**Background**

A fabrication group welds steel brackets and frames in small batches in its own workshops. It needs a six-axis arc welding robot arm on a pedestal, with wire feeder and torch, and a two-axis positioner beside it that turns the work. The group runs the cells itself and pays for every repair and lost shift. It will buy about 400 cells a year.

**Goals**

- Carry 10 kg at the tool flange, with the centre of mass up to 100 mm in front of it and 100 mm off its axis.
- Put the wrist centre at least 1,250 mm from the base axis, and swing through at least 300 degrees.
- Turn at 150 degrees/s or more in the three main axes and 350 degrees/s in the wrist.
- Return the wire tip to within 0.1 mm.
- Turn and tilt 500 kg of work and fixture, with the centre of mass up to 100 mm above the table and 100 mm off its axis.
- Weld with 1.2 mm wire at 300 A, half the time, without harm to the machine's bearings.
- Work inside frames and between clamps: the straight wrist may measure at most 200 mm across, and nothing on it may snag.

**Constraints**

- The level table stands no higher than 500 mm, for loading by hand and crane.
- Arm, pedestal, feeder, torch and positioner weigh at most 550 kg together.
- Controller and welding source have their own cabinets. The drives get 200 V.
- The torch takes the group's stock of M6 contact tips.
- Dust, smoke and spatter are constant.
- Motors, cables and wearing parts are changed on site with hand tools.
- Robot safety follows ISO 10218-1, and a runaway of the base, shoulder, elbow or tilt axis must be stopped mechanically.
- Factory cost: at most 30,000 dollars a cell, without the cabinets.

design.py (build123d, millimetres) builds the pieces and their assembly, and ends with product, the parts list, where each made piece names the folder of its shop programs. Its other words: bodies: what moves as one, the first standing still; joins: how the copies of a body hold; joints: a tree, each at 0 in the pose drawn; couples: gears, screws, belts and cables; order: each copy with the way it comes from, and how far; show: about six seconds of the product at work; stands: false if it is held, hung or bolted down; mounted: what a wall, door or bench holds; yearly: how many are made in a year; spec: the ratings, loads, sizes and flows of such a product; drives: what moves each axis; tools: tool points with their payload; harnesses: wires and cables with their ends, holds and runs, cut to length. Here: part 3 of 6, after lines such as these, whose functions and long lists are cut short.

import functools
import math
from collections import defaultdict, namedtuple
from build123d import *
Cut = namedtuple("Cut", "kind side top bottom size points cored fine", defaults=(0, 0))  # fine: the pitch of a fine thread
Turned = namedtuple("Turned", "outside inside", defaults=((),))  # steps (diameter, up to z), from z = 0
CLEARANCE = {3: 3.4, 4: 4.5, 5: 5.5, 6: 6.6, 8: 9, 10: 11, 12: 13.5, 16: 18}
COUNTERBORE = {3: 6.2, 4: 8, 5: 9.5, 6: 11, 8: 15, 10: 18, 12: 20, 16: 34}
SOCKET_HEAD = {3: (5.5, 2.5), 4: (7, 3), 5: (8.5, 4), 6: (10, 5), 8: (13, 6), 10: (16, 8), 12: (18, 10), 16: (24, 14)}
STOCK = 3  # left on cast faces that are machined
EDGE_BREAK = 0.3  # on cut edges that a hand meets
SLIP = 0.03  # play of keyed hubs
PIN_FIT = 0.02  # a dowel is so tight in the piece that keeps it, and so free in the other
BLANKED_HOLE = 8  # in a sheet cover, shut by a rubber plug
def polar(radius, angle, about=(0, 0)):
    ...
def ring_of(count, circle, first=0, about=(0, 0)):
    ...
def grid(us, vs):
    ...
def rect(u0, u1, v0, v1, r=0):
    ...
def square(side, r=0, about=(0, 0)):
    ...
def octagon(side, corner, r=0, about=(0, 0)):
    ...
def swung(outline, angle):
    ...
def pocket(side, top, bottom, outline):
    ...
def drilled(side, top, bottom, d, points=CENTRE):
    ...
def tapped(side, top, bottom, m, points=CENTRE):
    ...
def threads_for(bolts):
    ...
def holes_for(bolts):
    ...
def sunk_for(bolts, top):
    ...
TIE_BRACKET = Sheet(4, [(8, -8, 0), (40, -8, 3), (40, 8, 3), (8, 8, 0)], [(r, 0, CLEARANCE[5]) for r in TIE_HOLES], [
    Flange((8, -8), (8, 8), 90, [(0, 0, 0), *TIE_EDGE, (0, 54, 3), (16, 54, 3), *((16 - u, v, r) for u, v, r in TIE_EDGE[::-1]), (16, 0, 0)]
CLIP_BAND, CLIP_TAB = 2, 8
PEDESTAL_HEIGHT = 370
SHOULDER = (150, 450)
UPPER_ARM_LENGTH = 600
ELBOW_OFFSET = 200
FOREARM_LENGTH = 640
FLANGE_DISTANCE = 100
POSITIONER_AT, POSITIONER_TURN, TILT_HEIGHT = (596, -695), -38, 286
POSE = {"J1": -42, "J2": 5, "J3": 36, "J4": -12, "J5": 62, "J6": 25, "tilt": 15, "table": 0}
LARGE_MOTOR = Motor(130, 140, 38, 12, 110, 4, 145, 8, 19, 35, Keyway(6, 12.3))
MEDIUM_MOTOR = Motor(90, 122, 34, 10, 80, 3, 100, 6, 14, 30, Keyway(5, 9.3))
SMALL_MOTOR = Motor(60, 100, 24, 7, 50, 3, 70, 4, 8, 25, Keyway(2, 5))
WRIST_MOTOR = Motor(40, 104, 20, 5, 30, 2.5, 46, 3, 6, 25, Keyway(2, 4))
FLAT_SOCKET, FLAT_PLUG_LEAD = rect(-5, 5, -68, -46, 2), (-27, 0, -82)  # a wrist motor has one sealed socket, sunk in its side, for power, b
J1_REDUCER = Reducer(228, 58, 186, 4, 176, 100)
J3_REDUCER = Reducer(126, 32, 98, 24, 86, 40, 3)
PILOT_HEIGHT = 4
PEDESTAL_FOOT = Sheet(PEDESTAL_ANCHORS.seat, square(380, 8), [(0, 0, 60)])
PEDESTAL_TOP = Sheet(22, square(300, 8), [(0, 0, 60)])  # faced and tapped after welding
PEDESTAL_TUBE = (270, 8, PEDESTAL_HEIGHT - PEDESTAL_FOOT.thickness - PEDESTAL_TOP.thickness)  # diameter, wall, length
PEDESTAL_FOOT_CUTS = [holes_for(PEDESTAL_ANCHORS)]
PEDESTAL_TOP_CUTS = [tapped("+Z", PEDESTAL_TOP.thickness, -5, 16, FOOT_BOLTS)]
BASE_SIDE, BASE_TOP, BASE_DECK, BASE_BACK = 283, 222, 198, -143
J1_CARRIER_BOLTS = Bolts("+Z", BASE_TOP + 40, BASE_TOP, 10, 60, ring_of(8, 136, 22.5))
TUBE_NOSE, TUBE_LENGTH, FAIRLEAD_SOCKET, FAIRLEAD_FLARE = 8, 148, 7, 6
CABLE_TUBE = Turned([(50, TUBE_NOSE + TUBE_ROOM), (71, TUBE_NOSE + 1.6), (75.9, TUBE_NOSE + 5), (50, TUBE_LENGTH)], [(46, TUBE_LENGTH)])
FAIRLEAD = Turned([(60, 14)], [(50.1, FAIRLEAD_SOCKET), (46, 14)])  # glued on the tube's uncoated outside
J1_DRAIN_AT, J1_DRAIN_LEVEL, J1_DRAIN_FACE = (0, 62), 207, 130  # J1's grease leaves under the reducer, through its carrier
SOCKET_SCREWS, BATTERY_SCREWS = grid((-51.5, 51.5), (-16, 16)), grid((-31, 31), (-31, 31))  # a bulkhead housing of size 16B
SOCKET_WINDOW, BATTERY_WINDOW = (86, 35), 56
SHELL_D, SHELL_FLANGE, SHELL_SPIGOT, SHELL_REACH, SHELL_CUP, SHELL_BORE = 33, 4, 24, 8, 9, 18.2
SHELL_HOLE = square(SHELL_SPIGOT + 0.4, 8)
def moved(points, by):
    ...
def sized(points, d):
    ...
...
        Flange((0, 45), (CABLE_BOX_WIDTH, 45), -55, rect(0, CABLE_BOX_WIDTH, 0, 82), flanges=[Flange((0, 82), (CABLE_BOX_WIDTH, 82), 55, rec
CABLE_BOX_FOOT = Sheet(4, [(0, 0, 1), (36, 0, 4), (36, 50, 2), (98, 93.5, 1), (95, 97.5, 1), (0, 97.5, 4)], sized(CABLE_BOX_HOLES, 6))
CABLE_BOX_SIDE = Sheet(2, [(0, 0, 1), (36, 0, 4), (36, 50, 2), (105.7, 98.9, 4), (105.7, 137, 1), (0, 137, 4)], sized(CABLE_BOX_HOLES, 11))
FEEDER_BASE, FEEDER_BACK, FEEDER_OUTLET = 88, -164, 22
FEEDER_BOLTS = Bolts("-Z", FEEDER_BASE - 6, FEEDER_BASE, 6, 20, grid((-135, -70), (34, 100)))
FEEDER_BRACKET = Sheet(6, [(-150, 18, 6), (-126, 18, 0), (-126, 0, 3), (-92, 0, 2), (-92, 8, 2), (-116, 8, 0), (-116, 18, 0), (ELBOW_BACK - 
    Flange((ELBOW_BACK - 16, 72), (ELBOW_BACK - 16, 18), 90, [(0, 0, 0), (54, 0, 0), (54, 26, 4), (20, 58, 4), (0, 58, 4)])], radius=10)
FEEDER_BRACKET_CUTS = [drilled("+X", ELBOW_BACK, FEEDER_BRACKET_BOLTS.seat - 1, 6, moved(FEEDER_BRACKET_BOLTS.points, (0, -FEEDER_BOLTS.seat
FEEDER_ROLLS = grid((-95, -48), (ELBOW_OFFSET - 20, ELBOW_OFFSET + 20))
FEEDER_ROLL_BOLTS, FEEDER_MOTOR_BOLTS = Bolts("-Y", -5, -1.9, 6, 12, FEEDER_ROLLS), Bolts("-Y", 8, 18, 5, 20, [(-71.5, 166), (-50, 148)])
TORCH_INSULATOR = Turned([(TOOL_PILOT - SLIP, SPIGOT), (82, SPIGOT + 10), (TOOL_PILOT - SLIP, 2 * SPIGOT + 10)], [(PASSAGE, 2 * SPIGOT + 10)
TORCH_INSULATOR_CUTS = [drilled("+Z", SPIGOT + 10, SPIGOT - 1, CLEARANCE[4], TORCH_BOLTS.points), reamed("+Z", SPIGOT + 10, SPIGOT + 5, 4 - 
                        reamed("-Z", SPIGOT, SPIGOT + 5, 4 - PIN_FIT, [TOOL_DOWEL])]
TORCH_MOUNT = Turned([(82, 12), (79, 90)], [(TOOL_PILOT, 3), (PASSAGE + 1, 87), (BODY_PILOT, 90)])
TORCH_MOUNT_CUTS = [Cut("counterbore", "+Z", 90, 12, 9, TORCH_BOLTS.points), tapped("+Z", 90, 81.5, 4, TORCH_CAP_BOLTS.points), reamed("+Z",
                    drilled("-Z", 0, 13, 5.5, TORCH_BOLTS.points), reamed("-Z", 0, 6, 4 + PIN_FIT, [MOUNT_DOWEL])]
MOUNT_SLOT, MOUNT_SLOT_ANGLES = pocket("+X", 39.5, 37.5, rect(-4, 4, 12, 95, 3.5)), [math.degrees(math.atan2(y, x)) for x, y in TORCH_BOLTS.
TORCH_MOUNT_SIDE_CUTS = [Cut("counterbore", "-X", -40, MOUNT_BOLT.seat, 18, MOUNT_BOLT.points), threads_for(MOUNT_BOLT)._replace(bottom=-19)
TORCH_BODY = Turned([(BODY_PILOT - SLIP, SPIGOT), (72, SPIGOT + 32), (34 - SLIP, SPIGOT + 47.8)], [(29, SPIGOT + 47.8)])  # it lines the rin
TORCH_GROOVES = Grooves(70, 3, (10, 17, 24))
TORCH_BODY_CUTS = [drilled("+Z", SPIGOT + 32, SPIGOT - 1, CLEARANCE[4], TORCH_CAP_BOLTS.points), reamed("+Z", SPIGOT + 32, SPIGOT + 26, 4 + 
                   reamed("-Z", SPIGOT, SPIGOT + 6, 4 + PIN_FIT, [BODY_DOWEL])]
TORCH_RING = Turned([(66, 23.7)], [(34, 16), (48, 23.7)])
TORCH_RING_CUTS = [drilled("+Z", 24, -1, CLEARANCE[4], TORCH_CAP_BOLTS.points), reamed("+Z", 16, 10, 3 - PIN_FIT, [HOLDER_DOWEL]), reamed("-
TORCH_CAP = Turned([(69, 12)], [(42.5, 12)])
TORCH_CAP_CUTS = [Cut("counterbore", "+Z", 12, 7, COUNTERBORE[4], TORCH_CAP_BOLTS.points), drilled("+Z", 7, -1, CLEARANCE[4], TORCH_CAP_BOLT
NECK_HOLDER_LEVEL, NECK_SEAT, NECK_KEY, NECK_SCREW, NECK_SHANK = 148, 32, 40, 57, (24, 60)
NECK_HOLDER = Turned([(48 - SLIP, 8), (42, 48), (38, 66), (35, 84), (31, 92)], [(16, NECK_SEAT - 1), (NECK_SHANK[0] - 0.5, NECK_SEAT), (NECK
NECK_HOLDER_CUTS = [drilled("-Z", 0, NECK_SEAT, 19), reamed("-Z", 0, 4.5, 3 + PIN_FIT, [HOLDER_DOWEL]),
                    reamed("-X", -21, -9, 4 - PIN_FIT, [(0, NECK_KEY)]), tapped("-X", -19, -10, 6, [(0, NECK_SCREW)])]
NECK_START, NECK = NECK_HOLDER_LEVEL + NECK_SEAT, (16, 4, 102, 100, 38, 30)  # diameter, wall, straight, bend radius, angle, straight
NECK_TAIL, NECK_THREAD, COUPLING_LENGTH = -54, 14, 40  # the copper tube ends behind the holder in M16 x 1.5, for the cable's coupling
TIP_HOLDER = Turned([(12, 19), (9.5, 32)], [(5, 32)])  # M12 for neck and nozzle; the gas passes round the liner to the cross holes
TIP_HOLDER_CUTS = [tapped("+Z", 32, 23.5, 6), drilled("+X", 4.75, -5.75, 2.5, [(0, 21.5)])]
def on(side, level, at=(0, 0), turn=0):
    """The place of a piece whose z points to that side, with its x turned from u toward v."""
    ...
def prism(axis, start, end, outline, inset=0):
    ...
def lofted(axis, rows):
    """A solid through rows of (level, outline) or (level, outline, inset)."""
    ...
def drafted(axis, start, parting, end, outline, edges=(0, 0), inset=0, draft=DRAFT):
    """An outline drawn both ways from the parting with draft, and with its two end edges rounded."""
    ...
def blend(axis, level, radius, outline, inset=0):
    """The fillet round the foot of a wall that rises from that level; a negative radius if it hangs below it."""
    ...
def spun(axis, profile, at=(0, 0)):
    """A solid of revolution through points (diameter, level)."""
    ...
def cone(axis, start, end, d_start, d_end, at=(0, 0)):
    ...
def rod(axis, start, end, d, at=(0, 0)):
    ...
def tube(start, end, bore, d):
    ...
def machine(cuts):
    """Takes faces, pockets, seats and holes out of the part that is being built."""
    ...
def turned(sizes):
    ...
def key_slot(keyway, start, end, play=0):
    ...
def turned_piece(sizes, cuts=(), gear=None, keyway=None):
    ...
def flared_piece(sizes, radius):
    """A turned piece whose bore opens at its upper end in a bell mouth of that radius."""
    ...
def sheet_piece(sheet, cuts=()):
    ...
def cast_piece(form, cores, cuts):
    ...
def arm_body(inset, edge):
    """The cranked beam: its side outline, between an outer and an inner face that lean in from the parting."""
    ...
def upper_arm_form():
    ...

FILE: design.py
@functools.cache
def upper_arm_cores():
    with BuildPart() as room:
        add(arm_body(ARM_WALL, 4))
        add(prism("X", -90, 90, rect(-230, -40, 72, UPPER_ARM_LENGTH - 56)), mode=Mode.INTERSECT)
        add([cone("Y", ARM_OUTER, ARM_OUTER + 23, 24, 16, at) for at in COVER_POSTS], mode=Mode.SUBTRACT)
        add(spun("Y", [(0, -70), (54, -70), (50, ARM_J2_STOP.joint - 4), (22, ARM_J2_STOP.joint - 25), (0, ARM_J2_STOP.joint - 25)], ARM_LUG), mode=Mode.SUBTRACT)
        add(rod("X", ARM_LUG[0], 90, ARM_FEED_RIB, ARM_FEED_AT), mode=Mode.SUBTRACT)
        add(rod("Y", ARM_J3_STOP.joint - 33, -70, 30, ARM_J3_STOP.points[0]), mode=Mode.SUBTRACT)
        add([rod("Y", ARM_INNER - 20, ARM_INNER + 30, ARM_CORE_HOLE, at) for at in ARM_CORE_HOLES])
    hubs = [spun("Y", [(0, bolts.seat - STOCK), (d - 6, bolts.seat - STOCK), (d, bolts.seat - STOCK - 3), (d + 8, -215), (0, -215)], at) for at, d, bolts, _ in ARM_HUBS]
    return [room.part, *hubs]


def make_upper_arm():
    return cast_piece(upper_arm_form(), upper_arm_cores(), UPPER_ARM_CUTS)


ELBOW_PARTING = -30


def elbow_form():
    with BuildPart() as elbow:
        add(prism("X", 40, 120, GEARBOX))
        add(drafted("Y", -90, ELBOW_PARTING, 90, rect(ELBOW_BACK - 4.5, ELBOW_FRONT + 4.5, 44.1, 281.9), draft=0.02), mode=Mode.INTERSECT)
        add(drafted("Y", J3_FACE + 2, ELBOW_PARTING, J3_MOTOR_FACE + STOCK, ELBOW_CHEEK, (3, 0)))
        add(drafted("Y", -33, ELBOW_PARTING, 28, rect(80, ELBOW_FRONT - 1, 276, 287, 3), (2, 3)))  # pad on the crown
        add(cone("Y", J3_FACE + 6, J3_FACE - STOCK, J3_REDUCER.outer + 6, J3_REDUCER.outer + 4))
        add(spun("Y", [(0, -65), (74, -65), (71, ELBOW_PARTING), (73, 0), (0, 0)]), mode=Mode.SUBTRACT)
    return elbow.part


def elbow_cores():
    with BuildPart() as core:
        add(drafted("X", ELBOW_FLOOR + 2, 145, 145, GEAR_ROOM, (3, 0), 1, 0.02))
        add(rod("X", 20, 80, 102, J4_AT))
    return [core.part]


def make_elbow_housing():
    return cast_piece(elbow_form(), elbow_cores(), ELBOW_CUTS + ELBOW_JIG_CUTS)


def gear_head_form():
    back = ELBOW_FRONT - STOCK
    with BuildPart() as head:
        add(drafted("X", back, back, 130, GEARBOX, (0, 5)))
        add(lofted("X", [(back + 1, octagon(163, 47.7, 10, J4_AT)), (138, octagon(161, 47.2, 10, J4_AT)), (HEAD_NOSE + STOCK, octagon(119, 34.8, 8, J4_AT))]))
        add(lofted("X", [(126, rect(-36, 62, 70, 160, 12)), (156, rect(-18, 30, 112, 150, 8))]))  # chin over the gear shafts
    return head.part

def gear_head_cores():
    back = ELBOW_FRONT - STOCK
    return [spun("X", [(0, back), (136, back), (134, J4_BEARING_LEVEL - 5), (130, J4_BEARING_LEVEL - STOCK), (100, J4_BEARING_LEVEL - STOCK), (96, HEAD_NOSE + STOCK), (0, HEAD_NOSE + STOCK)], J4_AT)
            + drafted("X", back - 25, back, back, octagon(142, 40, 0, J4_AT))]


def make_gear_head():
    return cast_piece(gear_head_form(), gear_head_cores(), GEAR_HEAD_CUTS + GEAR_HEAD_JIG_CUTS)


def faceted(rows):
    """The forearm's eight-sided sections; their sides lean in from the parting at z = 0."""
    sections = []
    for x, right, left, half, facet_right, facet_left in rows:
        upper = [(left - 1, half - facet_left, 7), (left - facet_left, half, 7), (right + facet_right, half, 7), (right + 1, half - facet_right, 7)]
        sections.append((x, [(left, 0, 0), *upper, (right, 0, 0), *((y, -z, r) for y, z, r in upper[::-1])]))
    return lofted("X", sections)


def forearm_form():
    with BuildPart() as forearm:
        add(faceted(FOREARM_ROWS))
        add(drafted("Z", -60, 0, 60, rect(FOREARM_ROWS[0][0] + 0.1, FOREARM_ROWS[-1][0] - 0.1, -120, 80), draft=0.02), mode=Mode.INTERSECT)
        add(drafted("Z", -60, 0, 60, FOREARM_MOUTH, inset=1.1, draft=-0.02), mode=Mode.SUBTRACT)
    return forearm.part


def forearm_cores():
    with BuildPart() as core:
        add(faceted(FOREARM_ROOM))
        add(rod("X", 130, 190, 54))
        add(faceted([(330, -23, 38.5, 47.5, 14, 27), (470, -23, 36, 47.5, 14, 27)]))  # tunnel of the torch cable
        add(prism("X", 330, 446, rect(-89, -33, -46, 46, 9)))  # bay of the wrist motors
        add(prism("X", 440, 505, rect(-76, -39, -39, 39, 5)))
        add(drafted("Z", -50, -50, -37, moved(rect(-11, 11, -22, 11, 8), FOREARM_POST.at), draft=0.1), mode=Mode.SUBTRACT)  # boss of the tie post
    return [core.part]


def make_forearm():
    return cast_piece(forearm_form(), forearm_cores(), FOREARM_CUTS + FOREARM_TOP_CUTS + FOREARM_POST_CUTS)


BEAM_PARTING = -88


def side_beam_form():
    with BuildPart() as beam:
        add(drafted("Y", BEAM_PARTING, BEAM_PARTING, SHANK_INNER, BEAM_SIDE, (0, 5)))
        narrow = [(x, math.copysign(41, z) if x < 600 else z, r) for x, z, r in BEAM_SIDE]
        add(lofted("Y", [(BEAM_OUTER, narrow, 0.6), (BEAM_PARTING, BEAM_SIDE)]))
        add(drafted("Y", BEAM_PARTING, BEAM_PARTING, BEAM_INNER, rect(BEAM_ROOT - STOCK + 0.2, BEAM_SHOULDER + 4, -BEAM_HALF - 0.6, BEAM_HALF + 0.6, 3), (0, 2), draft=0.02))
        add(spun("Y", [(0, -80), (2 * DRUM_RADIUS - 2, -80), (2 * DRUM_RADIUS - 3, -59), (2 * DRUM_RADIUS - 16, DRUM_INNER + STOCK), (0, DRUM_INNER + STOCK)], J5_AT))
    return beam.part


def side_beam_cores():
    return [spun("Y", [(0, -125), (80, -125), (83, BEAM_PARTING), (81, -71), (77, -69), (57, -69), (54, -30), (0, -30)], J5_AT)]


def make_side_beam():
    return cast_piece(side_beam_form(), side_beam_cores(), SIDE_BEAM_CUTS + BEAM_PORT_CUTS + SIDE_BEAM_JIG_CUTS)


def wrist_head_form():
    front = RING_FRONT + STOCK
    with BuildPart() as head:
        add(prism("Y", -60, -20, HEAD_ARM))
        add(lofted("X", [(-32, [(-54, -26.5, 0), (-36, -40.9, 0), (-24.3, -28, 0), (-24.3, 28, 0), (-36, 40.9, 0), (-54, 26.5, 0)]),
                         (RING_BACK + 2, [(-56, -28, 0), (-36, -44, 0), (-22.55, -28, 0), (-22.55, 28, 0), (-36, 44, 0), (-56, 28, 0)])]), mode=Mode.INTERSECT)
        add(drafted("X", RING_BACK, front, front, HEAD_RING, (2, 0), -0.1))
        add(cone("X", RING_BACK - 0.1, front, 45, 43), mode=Mode.SUBTRACT)
    return head.part


def make_wrist_head():
    return cast_piece(wrist_head_form(), [], WRIST_HEAD_CUTS + HEAD_PORT_CUTS)


@functools.cache
def frame_form():
    top = TILT_HEIGHT + FRAME_HALF
    with BuildPart() as frame:
        add(prism("X", FRAME_DRIVE - 4, FRAME_TAIL + 4, [(-FRAME_HALF - 6, -STOCK, 0), (FRAME_HALF + 6, -STOCK, 0), (FRAME_HALF - 2.5, top, FRAME_HALF - 1), (2.5 - FRAME_HALF, top, FRAME_HALF - 1)]))
        add(lofted("Y", [(-140, FRAME_GAP, -8), (-122, FRAME_GAP), (122, FRAME_GAP), (140, FRAME_GAP, -8)]), mode=Mode.SUBTRACT)
        add(drafted("Z", DRAIN_BOLT.seat, 230, 230, FRAME_TROUGH, (12, 0)), mode=Mode.SUBTRACT)  # trough between the two cheeks
        for hand in (1, -1):  # shoulders of the tail upright
            add(prism("X", 190, 275, [(hand * 150, 292, 0), (hand * 100, 306, 14), (hand * 92, 352, 50), (hand * 30, top + 4, 0), (hand * 150, top + 4, 0)]), mode=Mode.SUBTRACT)
        for x, _ in FRAME_ANCHORS.points[::2]:
            add(drafted("Z", -STOCK, -STOCK, FRAME_FOOT, rect(x - 44, x + 44, -198, 198, 6), (0, 3)))
            add([drafted("Z", -STOCK, -STOCK, 22, square(22, 3, (x + math.copysign(38, x), y)), (0, 2)) for y in (-178, 178)])  # pads to line it up by
            add(lofted("Z", [(FRAME_FOOT - 1, rect(x - 40, x + 40, -146, 146, 8)), (FRAME_FOOT + 8, rect(x - 38, x + 38, -137, 137, 8)), (54, rect(x - 36, x + 36, -131, 131, 8))]))
        add([cone("Z", top - 6, EYE_LEVEL, 23, 21.5, at) for at in FRAME_EYES])
    return frame.part


def frame_cores():
    """The cable duct, and at each end a cover core that carries the bore's core."""
    duct = joined(*(drafted("Z", -30, -STOCK, DUCT_TOP, plan, (0, 6)) for plan in (DUCT_PLAN, *(moved(CLIP_BAY, clip.at) for clip in DUCT_CLIPS))))
    ends = []
    for face, hand, d, mouth in ((FRAME_DRIVE, -1, 198, 231), (FRAME_TAIL, 1, 94, 104)):
        cover = drafted("Z", -30, -STOCK, 430, rect(face - 7 * hand, face + 45 * hand, -150, 150), draft=0.019)
        bore = rod("X", face + 10 * hand, 0.7 * face, d, TILT_AT) + rod("X", face + 10 * hand, face - 13 * hand, mouth, TILT_AT)
        ends.append(cover - frame_form() + (bore & frame_form()))
    return [duct, *ends]


def make_positioner_frame():
    return cast_piece(frame_form(), frame_cores(), FRAME_CUTS + FRAME_JIG_CUTS)


def cradle_form():
    with BuildPart() as cradle:
        for start, end, d in ((CRADLE_DRIVE - 5, CRADLE_DRIVE + 16, 176), (CRADLE_DRIVE + 10, CRADLE_DRIVE + 30, 168), (CRADLE_TAIL - 24, CRADLE_TAIL + 4, 124)):
            add(rod("X", start - 1, end + 1, d, (0, -STOCK)) & drafted("Z", -100, -STOCK, 100, rect(start, end, -100, 100)))
        add(drafted("Z", -STOCK, -STOCK, 40, [(CRADLE_DRIVE + 10, -72, 2), (0, -92, 20), (CRADLE_TAIL - 8, -44, 2), (CRADLE_TAIL - 8, 44, 2), (0, 92, 20), (CRADLE_DRIVE + 10, 72, 2)], (0, 5)))
        add(drafted("Z", -STOCK, -STOCK, 16, CRADLE_DECK, (0, 4)))
        add(cone("Z", -STOCK, CRADLE_SEAT + STOCK, 226, 222))
        add(drafted("Z", -STOCK, -STOCK, LUG_TOP, rect(CRADLE_TAIL - 23, CRADLE_TAIL + 5, -LUG_HALF, LUG_HALF, 3), (0, 3)))  # lug of the tilt stop
        add([cone("Z", -STOCK, CONTACT_BOSS, 62, 58, at) for at in CONTACTS])  # bosses of the brush holders
        add(drafted("Z", -STOCK, -STOCK, 30, square(22, 8, (144, -96)), (0, 3)))  # boss on the deck's corner
    return cradle.part


def cradle_cores():
    return [spun("Z", [(0, -28), (163, -28), (166, -STOCK), (163, TABLE_MOTOR_FACE - 5), (159, TABLE_MOTOR_FACE - STOCK), (102, TABLE_MOTOR_FACE - STOCK), (99, 72), (0, 72)])]


def make_cradle():
    return cast_piece(cradle_form(), cradle_cores(), CRADLE_CUTS + CRADLE_SIDE_CUTS)


def tail_cover_form():
    back = FRAME_TAIL - STOCK
    with BuildPart() as cover:
        add(drafted("X", back, back, TAIL_COVER_BOLTS.seat, TAIL_COVER_OUTLINE))
        add(drafted("X", back, back, FRAME_TAIL + TAIL_COVER_DEPTH, TAIL_COVER_CROWN, (0, 7)))
        add(blend("X", TAIL_COVER_BOLTS.seat, 3, TAIL_COVER_CROWN, 0.2))
    return cover.part


def tail_cover_cores():
    roof = FRAME_TAIL + TAIL_COVER_DEPTH - 5
    return [lofted("X", [(FRAME_TAIL - 25, TAIL_VAULT, 0.6), (FRAME_TAIL - STOCK, TAIL_VAULT), (FRAME_TAIL + 5, TAIL_VAULT, 1), (roof - 4, TAIL_VAULT_ROOF), (roof, TAIL_VAULT_ROOF, 7)])]


def make_tail_cover():
    return cast_piece(tail_cover_form(), tail_cover_cores(), TAIL_COVER_CUTS)


# ================================================================ turned, milled and sheet pieces
def plate_piece(sheet, cuts, upper=EDGE_BREAK):
    """A thick plate whose rim is chamfered on both faces."""
    with BuildPart() as plate:
        add(sheet_piece(sheet))
        for face, size in ((0, EDGE_BREAK), (-1, upper)):
            chamfer(plate.faces().sort_by(Axis.Z)[face].outer_wire().edges(), size)
        machine(cuts)
    return plate.part


def make_pedestal_foot():
    return plate_piece(PEDESTAL_FOOT, PEDESTAL_FOOT_CUTS)


def make_pedestal_top():
    return plate_piece(PEDESTAL_TOP, PEDESTAL_TOP_CUTS)


def make_connector_panel():
    return sheet_piece(CONNECTOR_PANEL, CONNECTOR_PANEL_CUTS)


def make_tie_bracket():
    return sheet_piece(TIE_BRACKET)


def make_tie_post():
    return turned_piece(TIE_POST, TIE_POST_CUTS)


def make_cable_tube():
    return turned_piece(CABLE_TUBE)


def make_fairlead():
    return flared_piece(FAIRLEAD, FAIRLEAD_FLARE)


def make_loom_bracket():
    return sheet_piece(LOOM_BRACKET)


def make_centre_gear():
    return turned_piece(CENTRE_GEAR, CENTRE_GEAR_CUTS, gear=CENTRE_TEETH)


def make_j1_pinion():
    return turned_piece(J1_PINION, gear=J1_PINION_TEETH, keyway=LARGE_MOTOR.key)


def make_cover_post():
    return turned_piece(COVER_POST)


def make_arm_cover():
    return sheet_piece(ARM_COVER)


def make_stop():
    return turned_piece(STOP)


def make_j2_stop():
    return turned_piece(J2_STOP)


def make_tilt_stop():
    return turned_piece(TILT_STOP)


def make_j1_stop():
    return sheet_piece(J1_STOP, J1_STOP_CUTS)


def make_scissor_ring():
    return turned_piece(SCISSOR_RING, SCISSOR_RING_CUTS + SCISSOR_GRINDING, gear=SCISSOR_TEETH)


def make_scissor_collar():
    return turned_piece(SCISSOR_COLLAR)


def make_j4_gear():
    return turned_piece(J4_GEAR, J4_GEAR_CUTS, gear=J4_TEETH)


def make_j4_spindle():
    return turned_piece(J4_SPINDLE, J4_SPINDLE_CUTS)


def make_j4_clamp_ring():
    return turned_piece(J4_CLAMP_RING, J4_CLAMP_RING_CUTS)


def make_j4_slow_shaft():
    return turned_piece(J4_SLOW_SHAFT, J4_SLOW_SHAFT_CUTS, gear=J4_SLOW_TEETH)


def make_j4_fast_shaft():
    return turned_piece(J4_FAST_SHAFT, J4_FAST_SHAFT_CUTS, gear=J4_FAST_TEETH)


def make_j4_fast_wheel():
    return turned_piece(J4_FAST_WHEEL, gear=J4_WHEEL_TEETH, keyway=J4_FAST_KEYWAY)


def make_j4_slow_wheel():
    return turned_piece(J4_SLOW_WHEEL, gear=J4_WHEEL_TEETH, keyway=J4_SLOW_KEYWAY)


def make_j4_motor_pinion():
    return turned_piece(J4_MOTOR_PINION, gear=J4_MOTOR_TEETH, keyway=SMALL_MOTOR.key)


def make_cable_box():
    return sheet_piece(CABLE_BOX)


def make_cable_box_foot():
    return sheet_piece(CABLE_BOX_FOOT)


def make_cable_box_side():
    return sheet_piece(CABLE_BOX_SIDE)


def make_feeder_bracket():
    return sheet_piece(FEEDER_BRACKET, FEEDER_BRACKET_CUTS)


def make_forearm_cover():
    return sheet_piece(FOREARM_COVER)


def make_wrist_wheel():
    return turned_piece(WRIST_WHEEL, gear=WRIST_WHEEL_TEETH, keyway=WRIST_WHEEL_KEYWAY)


def make_wrist_pinion():
    return turned_piece(WRIST_PINION, gear=WRIST_PINION_TEETH, keyway=WRIST_MOTOR.key)


def make_keeper():
    return sheet_piece(KEEPER, KEEPER_CUTS)


def make_j5_hub():
    return turned_piece(J5_HUB, J5_HUB_CUTS)


def make_j5_clamp_ring():
    return turned_piece(J5_CLAMP_RING, J5_CLAMP_RING_CUTS)


def make_cross_shaft():
    return turned_piece(CROSS_SHAFT, MITRE_PIN_CUTS + CROSS_SHAFT_CUTS)


def make_cross_spacer():
    return turned_piece(CROSS_SPACER, CROSS_SPACER_GRINDING)


def make_j6_pinion():
    return turned_piece(J6_PINION, MITRE_PIN_CUTS, gear=J6_PINION_TEETH)


def make_j6_gear():
    return turned_piece(J6_GEAR, J6_GEAR_CUTS, gear=J6_TEETH)


def make_head_cover():
    return sheet_piece(HEAD_COVER, HEAD_COVER_CUTS)


def make_j6_housing():
    return turned_piece(J6_HOUSING, J6_HOUSING_CUTS + J6_HOUSING_JIG_CUTS)


def make_tool_flange():
    return turned_piece(TOOL_FLANGE, TOOL_FLANGE_CUTS + TOOL_FLANGE_JIG_CUTS)


def make_torch_insulator():
    return turned_piece(TORCH_INSULATOR, TORCH_INSULATOR_CUTS)


def make_torch_mount():
    slot = prism(MOUNT_SLOT.side, MOUNT_SLOT.top + 0.5, MOUNT_SLOT.bottom, MOUNT_SLOT.size)
    with BuildPart() as mount:
        add(turned(TORCH_MOUNT))
        machine(TORCH_MOUNT_CUTS + TORCH_MOUNT_SIDE_CUTS)
        add([slot.rotate(Axis.Z, angle) for angle in MOUNT_SLOT_ANGLES], mode=Mode.SUBTRACT)
    return mount.part


def make_torch_body():
    d, width, starts = TORCH_GROOVES
    with BuildPart() as body:
        add(turned(TORCH_BODY))
        add([tube(z, z + width, d, d + 4) for z in starts], mode=Mode.SUBTRACT)
        machine(TORCH_BODY_CUTS)
    return body.part


def make_torch_ring():
    return turned_piece(TORCH_RING, TORCH_RING_CUTS)


def make_torch_cap():
    return turned_piece(TORCH_CAP, TORCH_CAP_CUTS)


def make_neck_holder():
    return turned_piece(NECK_HOLDER, NECK_HOLDER_CUTS)

def make_tip_holder():
    return turned_piece(TIP_HOLDER, TIP_HOLDER_CUTS)


def make_drive_plate():
    return turned_piece(DRIVE_PLATE, DRIVE_PLATE_CUTS)


def make_trunnion():
    return turned_piece(TRUNNION, TRUNNION_CUTS)


def make_trunnion_liner():
    return flared_piece(TRUNNION_LINER, LINER_FLARE)


def make_faceplate():
    return sheet_piece(FACEPLATE, [FACEPLATE_BORE, *FACEPLATE_CUTS])


def make_table():
    return plate_piece(TABLE, TABLE_CUTS, TABLE_EDGE)


def make_table_insulator():
    return turned_piece(TABLE_INSULATOR, TABLE_INSULATOR_CUTS)


def make_slip_ring():
    return sheet_piece(SLIP_RING, SLIP_RING_CUTS)


def make_motor_hood():
    return sheet_piece(MOTOR_HOOD, MOTOR_HOOD_CUTS)


def make_hood_cheek():
    return sheet_piece(HOOD_CHEEK, HOOD_CHEEK_CUTS)


def make_connector_box():
    return sheet_piece(CONNECTOR_BOX)


def make_contact_holder():
    return turned_piece(CONTACT_HOLDER)


def make_contact_pin():
    return turned_piece(CONTACT_PIN, CONTACT_PIN_CUTS)


def sawn_tube(d, wall, length):
    with BuildPart() as piece:
        with BuildSketch():
            Circle(d / 2)
            Circle(d / 2 - wall, mode=Mode.SUBTRACT)
        extrude(amount=length)
    return piece.part


def make_pedestal_tube():
    return sawn_tube(*PEDESTAL_TUBE)


def make_duct_tube():
    return sawn_tube(*DUCT_TUBE)


def make_motor_adapter():
    with BuildPart() as adapter:
        add(prism("Z", 0, ADAPTER_HEIGHT, ADAPTER_OUTLINE))
        add(rod("Z", -ADAPTER_SPIGOT[1], 0, ADAPTER_SPIGOT[0] - 0.04))
        machine(ADAPTER_CUTS)
    return adapter.part


def make_motor_plate():
    with BuildPart() as plate:
        add(prism("X", FOREARM_END, BEAM_ROOT, BEAM_SECTION))
        machine(MOTOR_PLATE_CUTS)
    return plate.part


def make_wrist_cover():
    with BuildPart() as cover:
        add(prism("Y", DRUM_OUTER, WRIST_COVER_FACE, WRIST_COVER_OUTLINE))
        machine(WRIST_COVER_CUTS)
    return cover.part


def make_work_clamp():
    with BuildPart() as clamp:
        add(prism("Z", 0, CLAMP_HEIGHT, CLAMP_OUTLINE))
        machine(WORK_CLAMP_CUTS)
    return clamp.part


def make_backup_board():
    length, width, thickness = BOARD_SIZE
    with BuildPart() as board:
        with BuildSketch():
            Rectangle(length, width)
            with Locations(*BOARD_HOLES):
                Circle(3.2 / 2, mode=Mode.SUBTRACT)
        extrude(amount=thickness)
    return board.part


def neck_end():
    _, _, first, radius, angle, last = NECK
    return Pos(radius, 0, first) * Rot(0, angle, 0) * Pos(-radius, 0, last)


def along_neck(d, bore, start=0, beyond=0):
    _, _, first, radius, angle, last = NECK
    with BuildPart() as swept:
        with BuildLine(Plane.XZ):
            Line((0, start), (0, first))
            CenterArc((radius, first), radius, 180, -angle)
            PolarLine(polar(radius, 180 - angle, (radius, first)), last + beyond, 90 - angle)
        with BuildSketch(Plane.XY.offset(start)):
            Circle(d / 2)
            Circle(bore / 2, mode=Mode.SUBTRACT)
        sweep()
    return swept.part


def make_torch_neck():
    return joined(along_neck(NECK[0], NECK[0] - 2 * NECK[1], NECK_TAIL), less=[rod("Z", NECK_TAIL, NECK_TAIL + 11, 10), neck_end() * rod("Z", -10, 0, 12)])


def make_neck_insulation():
    return joined(along_neck(18, NECK[0] + 0.1, NECK_TAIL + NECK_THREAD + 1, -16.1))


def make_neck_jacket():
    slot = prism("Z", -1, NECK_KEY - NECK_SEAT + 3, rect(-14, -10.1, -2.01, 2.01))
    return joined(along_neck(20, 18.1, 0, -16.6), tube(0, NECK_SHANK[1], 19, NECK_SHANK[0]), less=[slot])


def make_cable_coupling():
    """A nut that draws its face onto the neck's copper tube, round an O-ring; current, gas and wire come by the stem, which is crimped on the cable."""
    # The stem turns freely in the nut, so that J4 and J6 don't twist the cable; it is drawn standing
    face = COUPLING_LENGTH - NECK_THREAD
    return joined(rod("Z", 0, 20, 24), prism("Z", 20, COUPLING_LENGTH, hexagon(22)), less=[rod("Z", 0, face, 8), rod("Z", face, COUPLING_LENGTH, NECK[0])])


def make_neck_liner():
    """It leads the wire up to the contact tip; the gas passes the flats of its nipple."""
    return joined(along_neck(4, 1.6, NECK_TAIL, 14.8), tube(NECK_TAIL, NECK_TAIL + 8, 3, 10) & prism("Z", NECK_TAIL, 0, rect(-3, 3, -6, 6)))


def coil(spring):
    # The coil is drawn as its envelope
    return joined(tube(0, spring.fitted, spring.outer - 2 * spring.wire, spring.outer))


def make_contact_spring():
    return coil(CONTACT_SPRING)


def make_scissor_spring():
    return coil(SCISSOR_SPRING)


# ================================================================ bought pieces
def joined(*solids, less=(), cuts=()):
    with BuildPart() as piece:
        for solid in solids:
            add(solid)
        if less:
            add(list(less), mode=Mode.SUBTRACT)
        machine(cuts)
    return piece.part


def hexagon(flats, about=(0, 0)):
    return sized(ring_of(6, flats / math.cos(math.pi / 6), 0, about), 0)


def make_screw(m, length):
    head, key = SOCKET_HEAD[m]
    return joined(spun("Z", [(0, -length), (0.8 * m, -length), (m, 0.1 * m - length), (m, 0), (head, 0), (head, 0.9 * m), (head - 0.2 * m, m), (0, m)]), less=[prism("Z", 0.45 * m, m, hexagon(key))])


def make_countersunk_screw(m, length, key):
    return joined(spun("Z", [(0, -length), (m, -length), (m, -0.62 * m), (2.24 * m, 0), (0, 0)]), less=[prism("Z", -0.4 * m, 0, hexagon(key))])


def make_nut(m, flats, height):
    return joined(prism("Z", 0, height, hexagon(flats)), less=[rod("Z", 0, height, m)])


def make_washer(bore, d, thickness):
    return joined(tube(0, thickness, bore, d))


def make_blanking_plug(wall):
    d = BLANKED_HOLE
    return spun("Z", [(0, -wall - 2.5), (d - 1, -wall - 2.5), (d + 1.2, -wall), (d, -wall), (d, 0), (d + 4, 0), (d + 3, 1.5), (0, 1.5)])


def make_plug(plug):
    return joined(rod("Z", -plug.length, 0, plug.m), rod("Z", 0, plug.height, plug.collar), less=[prism("Z", plug.height - plug.key, plug.height, hexagon(plug.key))])


def make_dowel(d, length):
    return joined(spun("Z", [(0, 0), (0.8 * d, 0), (d, 0.1 * d), (d, length - 0.1 * d), (0.8 * d, length), (0, length)]))


def make_set_screw(m, length):
    return joined(spun("Z", [(0, -length), (0.8 * m, -length), (m, 0.1 * m - length), (m, 0), (0, 0)]), less=[prism("Z", -0.4 * m, 0, hexagon(m / 2))])


def make_shoulder_bush(bore, d, length, flange, thickness):
    return joined(tube(-length, 0, bore, d), tube(0, thickness, bore, flange))


def make_key(width, length):
    return joined(prism("X", 0, width, rect(-width / 2, width / 2, 0, length, width / 2)))


def make_eye_bolt():
    return joined(rod("Z", -13, 0, 8), cone("Z", 0, 7, 20, 14), Solid.make_torus(15, 3.5, Plane((0, 0, 22), z_dir=(0, 1, 0))))


def make_o_ring(d):
    """A 2 mm cord in the corner of a bore of d, where a gap of 1.6 squeezes it."""
    return joined(Solid.make_torus(d / 2 - 1, 1, Plane.XY.offset(0.8)))


def make_seal(bore, d, width):
    """Drawn at its free size: 0.2 over its seat, and the lip 0.4 under its shaft."""
    lip = (d - bore) / 4
    return joined(spun("Z", [(d + 0.2, 0), (d + 0.2, width), (d - lip, width), (d - lip, 0.3 * width), (bore + 2 * lip, 0.3 * width), (bore + 1.5 * lip, 0.9 * width),
                             (bore - 0.4, 0.8 * width), (bore - 0.4, 0.65 * width), (bore + lip, 0)]))


def make_bearing_ring(bore, d, width, outer):
    """The rolling elements are drawn as one ridge on the inner ring."""
    pitch, ridge, middle = (bore + d) / 2, min(width / 4, (d - bore) / 8), width / 2
    if outer:
        land = pitch + 0.5
        return joined(spun("Z", [(land, 0), (d, 0), (d, width), (land, width), (land, middle + ridge), (land + 2 * ridge - 0.4, middle), (land, middle - ridge)]))
    land = pitch - (d - bore) / 8
    return joined(spun("Z", [(bore, 0), (land, 0), (land, middle - ridge), (pitch, middle - ridge), (pitch + 2 * ridge, middle), (pitch, middle + ridge), (land, middle + ridge), (land, width), (bore, width)]))


def motor_sockets(motor):
    """Mouth and way out of the power and the encoder socket."""
    if motor.square < MEDIUM_MOTOR.square:
        return [((0, y, -motor.body - motor.cap), (0, 0, -1)) for y in (-0.2 * motor.square, 0.2 * motor.square)]
    return [((motor.square / 2 + 13, -14, z), (0, -1, 0)) for z in (22 - motor.body, -motor.body - 11)]


def make_motor_stator(motor):
    side, length = motor.square, motor.body
    with BuildPart() as stator:
        add(prism("Z", -motor.flange, 0, octagon(side, 0.1 * side, 2)))
        add(prism("Z", -length, -motor.flange, octagon(side, 0.305 * side, 0.04 * side)))
        add(turned(Turned([(motor.pilot - 0.03, motor.spigot)])))
        if side >= MEDIUM_MOTOR.square:
            (x, y, z), _ = motor_sockets(motor)[0]
            add(prism("Y", y, -y, rect(side / 2 - 2, x + 12, z - 12, z + 12, 5)))
        if motor == WRIST_MOTOR:
            add(prism("X", -side / 2, 5 - side / 2, FLAT_SOCKET), mode=Mode.SUBTRACT)
        journal = motor.shaft + 6.1
        add(spun("Z", [(0, 6), (journal, 6), (journal, -0.1 * length), (0.5 * side + 1, -0.1 * length), (0.5 * side + 1, -0.68 * length), (journal, -0.68 * length),
                       (journal, -0.76 * length), (0.76 * side, -0.76 * length), (0.76 * side, -length), (0, -length)]), mode=Mode.SUBTRACT)
        machine([drilled("+Z", 0, -motor.flange, CLEARANCE[motor.m], ring_of(4, motor.circle, 45))])
    return stator.part


def make_flat_plug():
    face, (x, y, z) = -WRIST_MOTOR.square / 2, FLAT_PLUG_LEAD
    return joined(prism("X", face, face + 5, FLAT_SOCKET), prism("X", face - 14, face, FLAT_SOCKET, -3.5), rod("Z", z, z + 12, 12, (x, y)))


def make_motor_rotor(motor):
    length, journal, shoulder = motor.body, motor.shaft + 6, motor.spigot + 1
    shaft = spun("Z", [(0, motor.reach), (motor.shaft - 0.6, motor.reach), (motor.shaft, motor.reach - 0.3), (motor.shaft, shoulder), (journal, shoulder), (journal, -0.1 * length - 0.1),
                       (motor.square / 2, -0.1 * length - 0.1), (motor.square / 2, 0.1 - 0.68 * length), (journal, 0.1 - 0.68 * length), (journal, -length - 4),
                       (motor.square / 2, -length - 4), (motor.square / 2, -length - 6), (0, -length - 6)])  # it ends in the encoder's disc
    return joined(shaft, key_slot(motor.key, max(motor.reach - 1.4 * motor.shaft, shoulder), motor.reach - 1, 0.2), cuts=ROTOR_THREAD * (motor == LARGE_MOTOR))


def make_motor_brake(motor):
    return joined(tube(-motor.body, -0.76 * motor.body, motor.shaft + 6.4, 0.76 * motor.square))


def make_motor_encoder(motor):
    side, back = motor.square, -motor.body
    with BuildPart() as cap:
        if side >= MEDIUM_MOTOR.square:
            (x, y, z), _ = motor_sockets(motor)[1]
            add(drafted("Z", back - 12, back, back, octagon(side - 2, 0.3 * side, 6), (3, 0)))
            add(drafted("Z", back - motor.cap, back, back, octagon(0.72 * side, 0.16 * side, 8), (4, 0), draft=0.12))
            add(prism("Y", y, -y, rect(0.3 * side, x + 10, z - 10, z + 10, 4)))
            add([rod("Z", back - 15, back, 7, at) for at in ring_of(4, 0.88 * side, 45)])
        else:
            add(drafted("Z", back - motor.cap, back, back, octagon(side, 0.305 * side, 3), (1.5, 0)))
        add(rod("Z", back - 9, back, 0.56 * side), mode=Mode.SUBTRACT)
    return cap.part


ROTOR_THREAD = [tapped("+Z", LARGE_MOTOR.reach, LARGE_MOTOR.reach - 18, 6)]
HOLLOW_CASE_CUTS = [tapped("+Z", J1_REDUCER.height, J1_REDUCER.height - 18, 8, TURRET_BOLTS.points)]
HOLLOW_CARRIER_CUTS = [Cut("counterbore", "+Z", 60, 40, COUNTERBORE[10], J1_CARRIER_BOLTS.points), drilled("+Z", 40, -1, CLEARANCE[10], J1_CARRIER_BOLTS.points),
                       drilled("+Z", 60, -1, 8, [J1_DRAIN_AT])]  # the grease way past the crank bearings is drawn as one hole
HOLLOW_INPUT_TOP = CENTRE_GEAR_LEVEL - BASE_TOP
HOLLOW_INPUT_CUTS = [tapped("+Z", HOLLOW_INPUT_TOP, HOLLOW_INPUT_TOP - 10, 5, CENTRE_GEAR_BOLTS.points)]
J2_CASE_CUTS, J3_CASE_CUTS = ([Cut("counterbore", "+Z", 40, 23, COUNTERBORE[bolts.m], points), drilled("+Z", 23, -1, CLEARANCE[bolts.m], points)]
                              for bolts, points in ((J2_CASE_BOLTS, moved(J2_CASE_BOLTS.points, (-SHOULDER[0], -SHOULDER[1]))), (J3_CASE_BOLTS, J3_CASE_BOLTS.points)))
J2_CARRIER_CUTS, J3_CARRIER_CUTS = ([tapped("+Z", reducer.height, reducer.height - 19, bolts.m, moved(bolts.points, (0, -at[1])))] for at, _, bolts, reducer in ARM_HUBS)
POSITIONER_CASE_CUTS = [tapped("-Z", 0, 19, 8, POSITIONER_CASE_HOLES)]
POSITIONER_CARRIER_CUTS = [Cut("counterbore", "-Z", -4, TABLE_BUSH_SEAT - CRADLE_SEAT, 28, POSITIONER_CARRIER_HOLES), drilled("-Z", 15, 57, 15, POSITIONER_CARRIER_HOLES)]
TILT_CASE_CUTS = [drilled("-Z", 0, 11, CLEARANCE[8], TILT_CASE_HOLES)]
TILT_CARRIER_CUTS = [Cut("counterbore", "-Z", -4, CRADLE_BOLTS.seat - TILT_FACE, COUNTERBORE[12], POSITIONER_CARRIER_HOLES), drilled("-Z", 15, 77, CLEARANCE[12], POSITIONER_CARRIER_HOLES)]
HYPOID_THREAD = [tapped("-Z", 0, 9, 3)]


def bearing_track(d, start, end, play=0):
    """The two rows of a reducer's angular-contact bearings, drawn as ridges on the carrier."""
    rows = [point for z in (start + 8, end - 8) for point in ((d + play, z - 3), (d + play + 6, z), (d + play, z + 3))]
    return [(d + play, start), *rows, (d + play, end)]


def make_hollow_case():
    size, top = J1_REDUCER, J1_REDUCER.height + J1_REDUCER.sunk
    return joined(spun("Z", [*bearing_track(size.carrier, 1, 52, 0.2), (size.carrier + 0.2, top - 3), (101, top - 3), (101, top), (size.spigot - 0.04, top), (size.spigot - 0.04, size.height),
                             (size.outer, size.height), (size.outer, 2), (size.outer - 2, 1)]),
                  less=[Rot(0, 0, -POSE["J1"]) * rod("Z", top - 3, top, COUNTERBORE[10], at) for at in J1_CARRIER_BOLTS.points], cuts=HOLLOW_CASE_CUTS)


def make_hollow_carrier():
    size = J1_REDUCER
    return joined(spun("Z", [(54, -PILOT_HEIGHT), (size.pilot - 0.04, -PILOT_HEIGHT), (size.pilot - 0.04, 0), (size.carrier, 0), *bearing_track(size.carrier, 1, 52)[1:],
                             *bearing_track(70, 4, 52, 0.2)[::-1], (54, 4)]), cuts=HOLLOW_CARRIER_CUTS)


def make_hollow_input():
    top = HOLLOW_INPUT_TOP
    return joined(spun("Z", [(54, 5), (70, 5), *bearing_track(70, 4, 52)[1:-1], (70, 54), (100, 54), (100, top), (69.96, top), (69.96, top + 2.5), (54, top + 2.5)]), cuts=HOLLOW_INPUT_CUTS)


def make_reducer_case(size, cuts):
    top, back = size.height - 2, -size.sunk
    lid = [(31, back), (31, back + size.lid - 0.5), (size.carrier + 0.2, back + size.lid - 0.5)] if size.lid else [(size.carrier + 0.2, back)]
    foot = [(size.outer, size.flange[1]), size.flange, (size.flange[0], 0)] if size.flange else [(size.outer, 0)]
    return joined(spun("Z", [*lid, *bearing_track(size.carrier, back, top, 0.2)[1:], (size.outer - 2, top), (size.outer, top - 1), *foot, (size.spigot - 0.04, 0), (size.spigot - 0.04, back)]),
                  less=[rod("Z", back, back + size.lid, 10, at) for at in ring_of(4, 52) if size.lid], cuts=cuts)  # the grease passes the lid's holes


def make_reducer_carrier(size, cuts):
    nose, back = size.height + PILOT_HEIGHT, size.lid - size.sunk
    return joined(spun("Z", [(size.carrier, back), *bearing_track(size.carrier, -size.sunk, size.height - 2)[1:-1], (size.carrier, size.height), (size.pilot - 0.04, size.height), (size.pilot - 0.04, nose),
                             (12, nose), (12, size.height - 2), *bearing_track(30, -size.sunk, size.height - 2, 0.2)[:0:-1], (30.2, back)]), cuts=cuts)


def make_reducer_input(size, motor, behind):
    """The input gear, keyed to a motor whose flange lies so far behind the case's face."""
    start, end = motor.spigot + 1 - behind if size.lid else -size.sunk, motor.reach + 1 - behind
    return joined(spun("Z", [(0, start), (30, start), *bearing_track(30, -size.sunk, size.height - 2)[1:-1], (30, size.height - 4), (0, size.height - 4)]),
                  less=[rod("Z", start, end, motor.shaft) + key_slot(motor.key, start, end)])


def hypoid_teeth(inner, outer, level, count):
    """Shallow marks for the spiral teeth on a ring's face"""
    mark = Pos((inner + outer) / 2, 0, level) * Rot(0, 0, 35) * Solid.make_box(20, 1.1, 2, Plane((-10, -0.55, -1)))
    return [mark.rotate(Axis.Z, 360 * k / count) for k in range(count)]


def make_hypoid_pinion(*head):
    """Its head, in steps of diameter and x, is drawn as the pitch surface, on which it touches its ring"""
    steps = [(JOURNAL, SHAFT_BEARINGS[0] + SHAFT_BEARING_WIDTH + SHIM), (15, 597), *head]
    return joined(turned(Turned([(8, 14.2), *((d, x - WRIST_WHEEL_LEVEL) for d, x in steps)])), key_slot(WRIST_WHEEL_KEYWAY, 1, 13, 0.2), less=[rod("Z", 0, 0.3, 9)], cuts=HYPOID_THREAD)


def make_j5_hypoid_ring():
    return joined(spun("Z", [(J5_RING_BORE, 0), (56, 0), (56, 2.5), (84, 2.5), (84, 8), (62, 8), (60, 6.5), (50, 6.5), (50, 4), (J5_RING_BORE, 4)]), less=hypoid_teeth(31, 42, 8, 80),
                  cuts=[drilled("+Z", 4, -1, CLEARANCE[4], HUB_BOLTS.points), pocket("+Z", 4, -1, J5_RING_SLOT), drilled("+Z", 4, -1, CLEARANCE[5], HUB_DOWELS[1:])])


def make_j6_hypoid_ring():
    bore = 10 + PIN_FIT
    return joined(spun("Z", [(bore, 0), (18, 0), (18, 3.5), (40, 3.5), (42, 2), (58, 2), (58, 8), (22, 8), (18, J6_RING_WIDTH), (bore, J6_RING_WIDTH)]),
                  less=[key_slot(J6_RING_KEYWAY, 0, J6_RING_WIDTH), *hypoid_teeth(21, 29, 2, 48)])


def make_mitre_gear():
    """20 straight teeth of module 1.5 with a face of 7; the apex is the origin, and a tooth stands on +x."""
    teeth, radius, tip, crown = 20, 15, 31.2, 14.4
    toe = MITRE_TOE / radius

    def gap(scale):
        flank = [(-1.8, 0.76), (0, 1.2), (1.7, 2.18)]  # height over the pitch cone, half width
        right, left = ([Vector(radius + h * 0.707, w * hand, radius - h * 0.707) * scale for h, w in flank] for hand in (1, -1))
        return Wire([Edge.make_three_point_arc(*right), Edge.make_line(right[2], left[2]), Edge.make_three_point_arc(*left[::-1]), Edge.make_line(left[0], right[0])])

    slot = Solid.make_loft([gap(0.55), gap(1.1)], ruled=True)
    blank = spun("Z", [(10 + SLIP, MITRE_TOE), (2 * MITRE_TOE, MITRE_TOE), (32.1 * toe, 13.95 * toe), (tip, 13.55), (tip, crown), (26.4, 16.8), (17, 16.8), (17, MITRE_HEEL), (10 + SLIP, MITRE_HEEL)])
    return joined(blank, less=[rod("X", -9, 9, 3, (0, MITRE_PIN)), *(slot.rotate(Axis.Z, 360 * (k + 0.5) / teeth) for k in range(teeth))])


def make_main_socket():
    length, width = SOCKET_WINDOW
    return joined(prism("Z", 0, 4, rect(-56.5, 56.5, -21.5, 21.5, 4)), prism("Z", 4, 26, rect(-46.5, 46.5, -21.5, 21.5, 5)), prism("Z", -12, 0, rect(1 - length / 2, length / 2 - 1, 1 - width / 2, width / 2 - 1, 2)),
                  *(prism("X", -40, 40, rect(hand * 21, hand * 26, 10, 25, 2)) for hand in (1, -1)),  # locking levers
                  less=[prism("Z", 14, 26, rect(-42, 42, -16, 16, 3))], cuts=[drilled("+Z", 4, -1, CLEARANCE[4], SOCKET_SCREWS)])


def make_main_plug():
    return joined(prism("Z", 14, 26, rect(-42, 42, -16, 16, 3)), prism("Z", 26, 38, rect(-47.5, 47.5, -24, 24, 5)), lofted("Z", [(38, rect(-46.5, 46.5, -22.5, 22.5, 6)), (92, rect(-36, 36, -21.5, 21.5, 8))]),
                  prism("Z", 92, 102, hexagon(32)), cone("Z", 102, 116, 30, 24))


def make_battery_box():
    # Its contact springs are not drawn
    return joined(prism("Z", 0, 3, square(70, 4)), prism("Z", -BATTERY_DEPTH, 0, square(BATTERY_WINDOW - 1, 8)), *(rod("Z", BOARD_BOLTS.joint, -BATTERY_DEPTH, 7, at) for at in BOARD_HOLES),
                  less=[rod("Z", -47.3, 3, 14.6, at) for at in grid((-9, 9), (-9, 9))], cuts=BATTERY_BOX_CUTS)


def make_battery_lid():
    return joined(drafted("Z", 3, 3, 11, octagon(68, 13, 2), (0, 1.5)), cuts=[sunk_for(BATTERY_LID_BOLTS, 11), holes_for(BATTERY_LID_BOLTS)])


def make_clip(bore):
    radius, screw = bore / 2 + CLIP_BAND, bore / 2 + CLIP_TAB
    return joined(rod("Y", -7.5, 7.5, 2 * radius, (0, radius)), prism("Z", 0, CLIP_BAND, [(0, -7.5, 0), (screw + 7.5, -7.5, 7.5), (screw + 7.5, 7.5, 7.5), (0, 7.5, 0)]),
                  less=[rod("Y", -8, 8, bore, (0, radius)), rod("Z", 0, CLIP_BAND, CLEARANCE[6], (screw, 0))])


def make_bulkhead(d, neck):
    """A round panel coupling with a threaded neck, and the mating half on it."""
    return joined(rod("Z", -neck, 0, d), prism("Z", 0, 5, hexagon(d + 5)), rod("Z", 5, 2 * d, d + 4), cone("Z", 2 * d, 3.2 * d, d + 2, d - 2))


def make_outer_shell():
    return joined(rod("Z", 0, SHELL_FLANGE + 6, SHELL_D), prism("Z", -SHELL_REACH, 0, square(SHELL_SPIGOT, 8)),
                  less=[rod("Z", -SHELL_REACH, SHELL_FLANGE, SHELL_BORE), prism("Z", SHELL_FLANGE, SHELL_FLANGE + 6, hexagon(23.2))])


def make_inner_shell():
    return joined(tube(0, SHELL_CUP, SHELL_BORE, SHELL_D), less=[prism("Z", 0, SHELL_CUP - 2.5, SHELL_HOLE)])


def make_brush_shunt():
    return joined(prism("Z", -FERRULE_SUNK, 18, square(FERRULE, 3)), rod("Z", 18, CONTACT_SPRING.fitted, 9), cuts=FERRULE_THREAD)


def make_feeder_housing():
    section = [(14, FEEDER_BASE, 4), (122, FEEDER_BASE, 4), (122, 196, 6), (88, 252, 6), (14, 252, 4)]
    return joined(prism("X", FEEDER_BACK, 30, section) & prism("Y", 0, 130, [(FEEDER_BACK, FEEDER_BASE, 0), (30, FEEDER_BASE, 0), (30, 252, 6), (-128, 252, 6), (FEEDER_BACK, 236, 6)]),
                  less=[prism("X", FEEDER_BACK + 3, 27, [(18, 110, 0), (118, 110, 0), (118, 194, 0), (94, 232, 0), (18, 232, 0)]),
                        *(prism("X", 26, 31, rect(84, 114, z, z + 4, 2)) for z in range(112, 150, 9))], cuts=[threads_for(FEEDER_BOLTS), holes_for(FEEDER_MOTOR_BOLTS)])

def make_feeder_window():
    return joined(*(prism("X", x, x + 36, [(118.6, 201.6, 0), (120.3, 202.6, 0), (93.1, 247.4, 0), (91.4, 246.4, 0)]) for x in (-120, -84, -48)),
                  less=[prism("X", x - 1, x + 1, [(119.5, 202, 0), (122, 203, 0), (94, 250, 0), (92, 247.3, 0)]) for x in (-84, -48)])


def make_feeder_drive():
    with BuildPart() as drive:
        add(prism("Y", 8, 14, [(-168, 168, 10), (-140, 134, 14), (-10, 134, 10), (16, 170, 8), (16, 236, 8), (-120, 248, 8), (-168, 232, 10)]))
        add(prism("Y", -20, 8, rect(-18, 12, ELBOW_OFFSET - 24, ELBOW_OFFSET + 26, 5)))  # outlet block
        add(rod("X", 12, FEEDER_OUTLET, 28, J4_AT))
        add(prism("Y", -22, 8, rect(-166, -124, ELBOW_OFFSET - 20, ELBOW_OFFSET + 36, 6)))  # inlet block
        add(rod("X", -184, -166, 16, J4_AT))
        add(prism("Y", -14, 8, rect(-79, -64, ELBOW_OFFSET - 5, ELBOW_OFFSET + 5, 2)))  # wire guide
        add(prism("Y", -14, 8, rect(-132, -8, ELBOW_OFFSET + 41, ELBOW_OFFSET + 52, 4)))  # pressure arm
        add(prism("Y", -18, 8, [(-150, 176, 3), (-136, 138, 10), (-76, 134, 3), (-76, 156, 3), (-118, 158, 8), (-124, 176, 3)]))
        add(prism("Y", -46, 8, rect(-104, -60, 135, 158, 4)))  # terminal block
        add([rod("Y", FEEDER_ROLL_BOLTS.joint, 8, 11.96, at) for at in FEEDER_ROLLS])
        add(rod("Z", ELBOW_OFFSET + 30, 256, 10, (-144, -6)))
        add(cone("Z", 250, 298, 19, 28, (-144, -6)))  # pressure knob
        machine([threads_for(FEEDER_ROLL_BOLTS), holes_for(FEEDER_MOTOR_BOLTS)])
    return drive.part


def make_feeder_roll():
    return joined(spun("Z", [(12, 8), (39.8, 8), (39.8, 0.6), (38.3, 0), (39.8, -0.6), (39.8, -8), (26, -8), (26, -5), (6.6, -5), (6.6, -2), (12, -2)]))


def make_feeder_motor():
    return joined(rod("Y", 18, 46, 84, (-72, 170)), rod("Y", 46, 112, 58, (-72, 160)), cuts=[threads_for(FEEDER_MOTOR_BOLTS)])


def make_workpiece():
    leaning = Pos(0, WORK_OFFSET, 0) * Rot(-WORK_LEAN, 0, 0)
    rib = [(-92, 6, 0), (-84, 6, 0), (-370, 320, 150), (-310, 460, 0), (-317, 460, 0), (-377, 319, 156)]
    with BuildPart() as work:
        add(leaning * prism("Y", 0, 6, WORK_OUTLINE))
        add(leaning * (prism("Y", -40, 0, WORK_OUTLINE) - prism("Y", -40, 0, WORK_OUTLINE, 5) - prism("Y", -40, -12, rect(-430, -100, 436, 500)) - prism("Y", -40, -12, rect(-190, 0, 240, 500))))
        add(leaning * prism("Y", -30, 0, rib))
        add(leaning * prism("Y", 0, 50, [(34, 6, 0), (40, 6, 0), (-153, 476, 0), (-112, 500, 0), (-116, 507, 0), (-200, 471.4, 0), (-157, 470, 0)]))
        add(leaning * Pos(-68, 24, 262) * Rot(0, 68, 0) * tube(0, 62, 28, 44))
        add([leaning * rod("Y", -1, 7, 32, at) for at in ((-91, 140), (-135, 301))], mode=Mode.SUBTRACT)
        add([leaning * rod("Y", -1, 7, 12, at) for at in ((-405, 434), (-260, 448))], mode=Mode.SUBTRACT)
        add(leaning * prism("Y", -1, 7, moved(swung(rect(-60, 60, -6, 6, 6), -36), (-278, 153))), mode=Mode.SUBTRACT)
        add(prism("Z", -60, WORK_FOOT / 2, square(400)), mode=Mode.SUBTRACT)
        add(prism("Z", 0, WORK_FOOT, rect(*WORK_PLAN, 10)))
    return work.part


FLOOR = Location()
BASE = Pos(0, 0, PEDESTAL_HEIGHT)
TURRET = BASE * Rot(0, 0, POSE["J1"])
ARM = TURRET * Pos(SHOULDER[0], 0, SHOULDER[1]) * Rot(0, POSE["J2"], 0)
ELBOW = ARM * Pos(0, 0, UPPER_ARM_LENGTH) * Rot(0, POSE["J3"], 0)
FOREARM = ELBOW * Pos(0, 0, ELBOW_OFFSET) * Rot(POSE["J4"], 0, 0)
WRIST = FOREARM * Pos(FOREARM_LENGTH, 0, 0) * Rot(0, POSE["J5"], 0)
FLANGE = WRIST * Rot(POSE["J6"], 0, 0)
TORCH = FLANGE * on("+X", FLANGE_DISTANCE, turn=-90)
NOZZLE_FRAME = TORCH * Pos(0, 0, NECK_START) * neck_end()
POSITIONER = Pos(*POSITIONER_AT) * Rot(0, 0, POSITIONER_TURN)
CRADLE = POSITIONER * Pos(0, 0, TILT_HEIGHT) * Rot(POSE["tilt"], 0, 0)
TURNTABLE = CRADLE * Rot(0, 0, POSE["table"])


def point(frame, *at):
    return [round(v, 4) for v in (frame * Pos(*at)).position]


def direction(frame, *along):
    return [round(v, 7) for v in ((frame * Pos(*along)).position - frame.position).normalized()]


def offset(frame, *by):
    return [round(v, 4) for v in (frame * Pos(*by)).position - frame.position]


def meshing(turn, gear, angle, mate):
    """How far the mate is turned so that it meshes with a gear from which it lies at that angle."""
    return angle + 180 + 180 / mate.teeth + (angle - turn) * gear.teeth / mate.teeth


# ================================================================ fitting: each copy's place, body, joins and step
# Screws go in with thread locker. Flat joints, plugs and through threads of the gear rooms take anaerobic sealant.
PLACES, BODIES, JOINS, ORDER = defaultdict(list), defaultdict(list), [], []
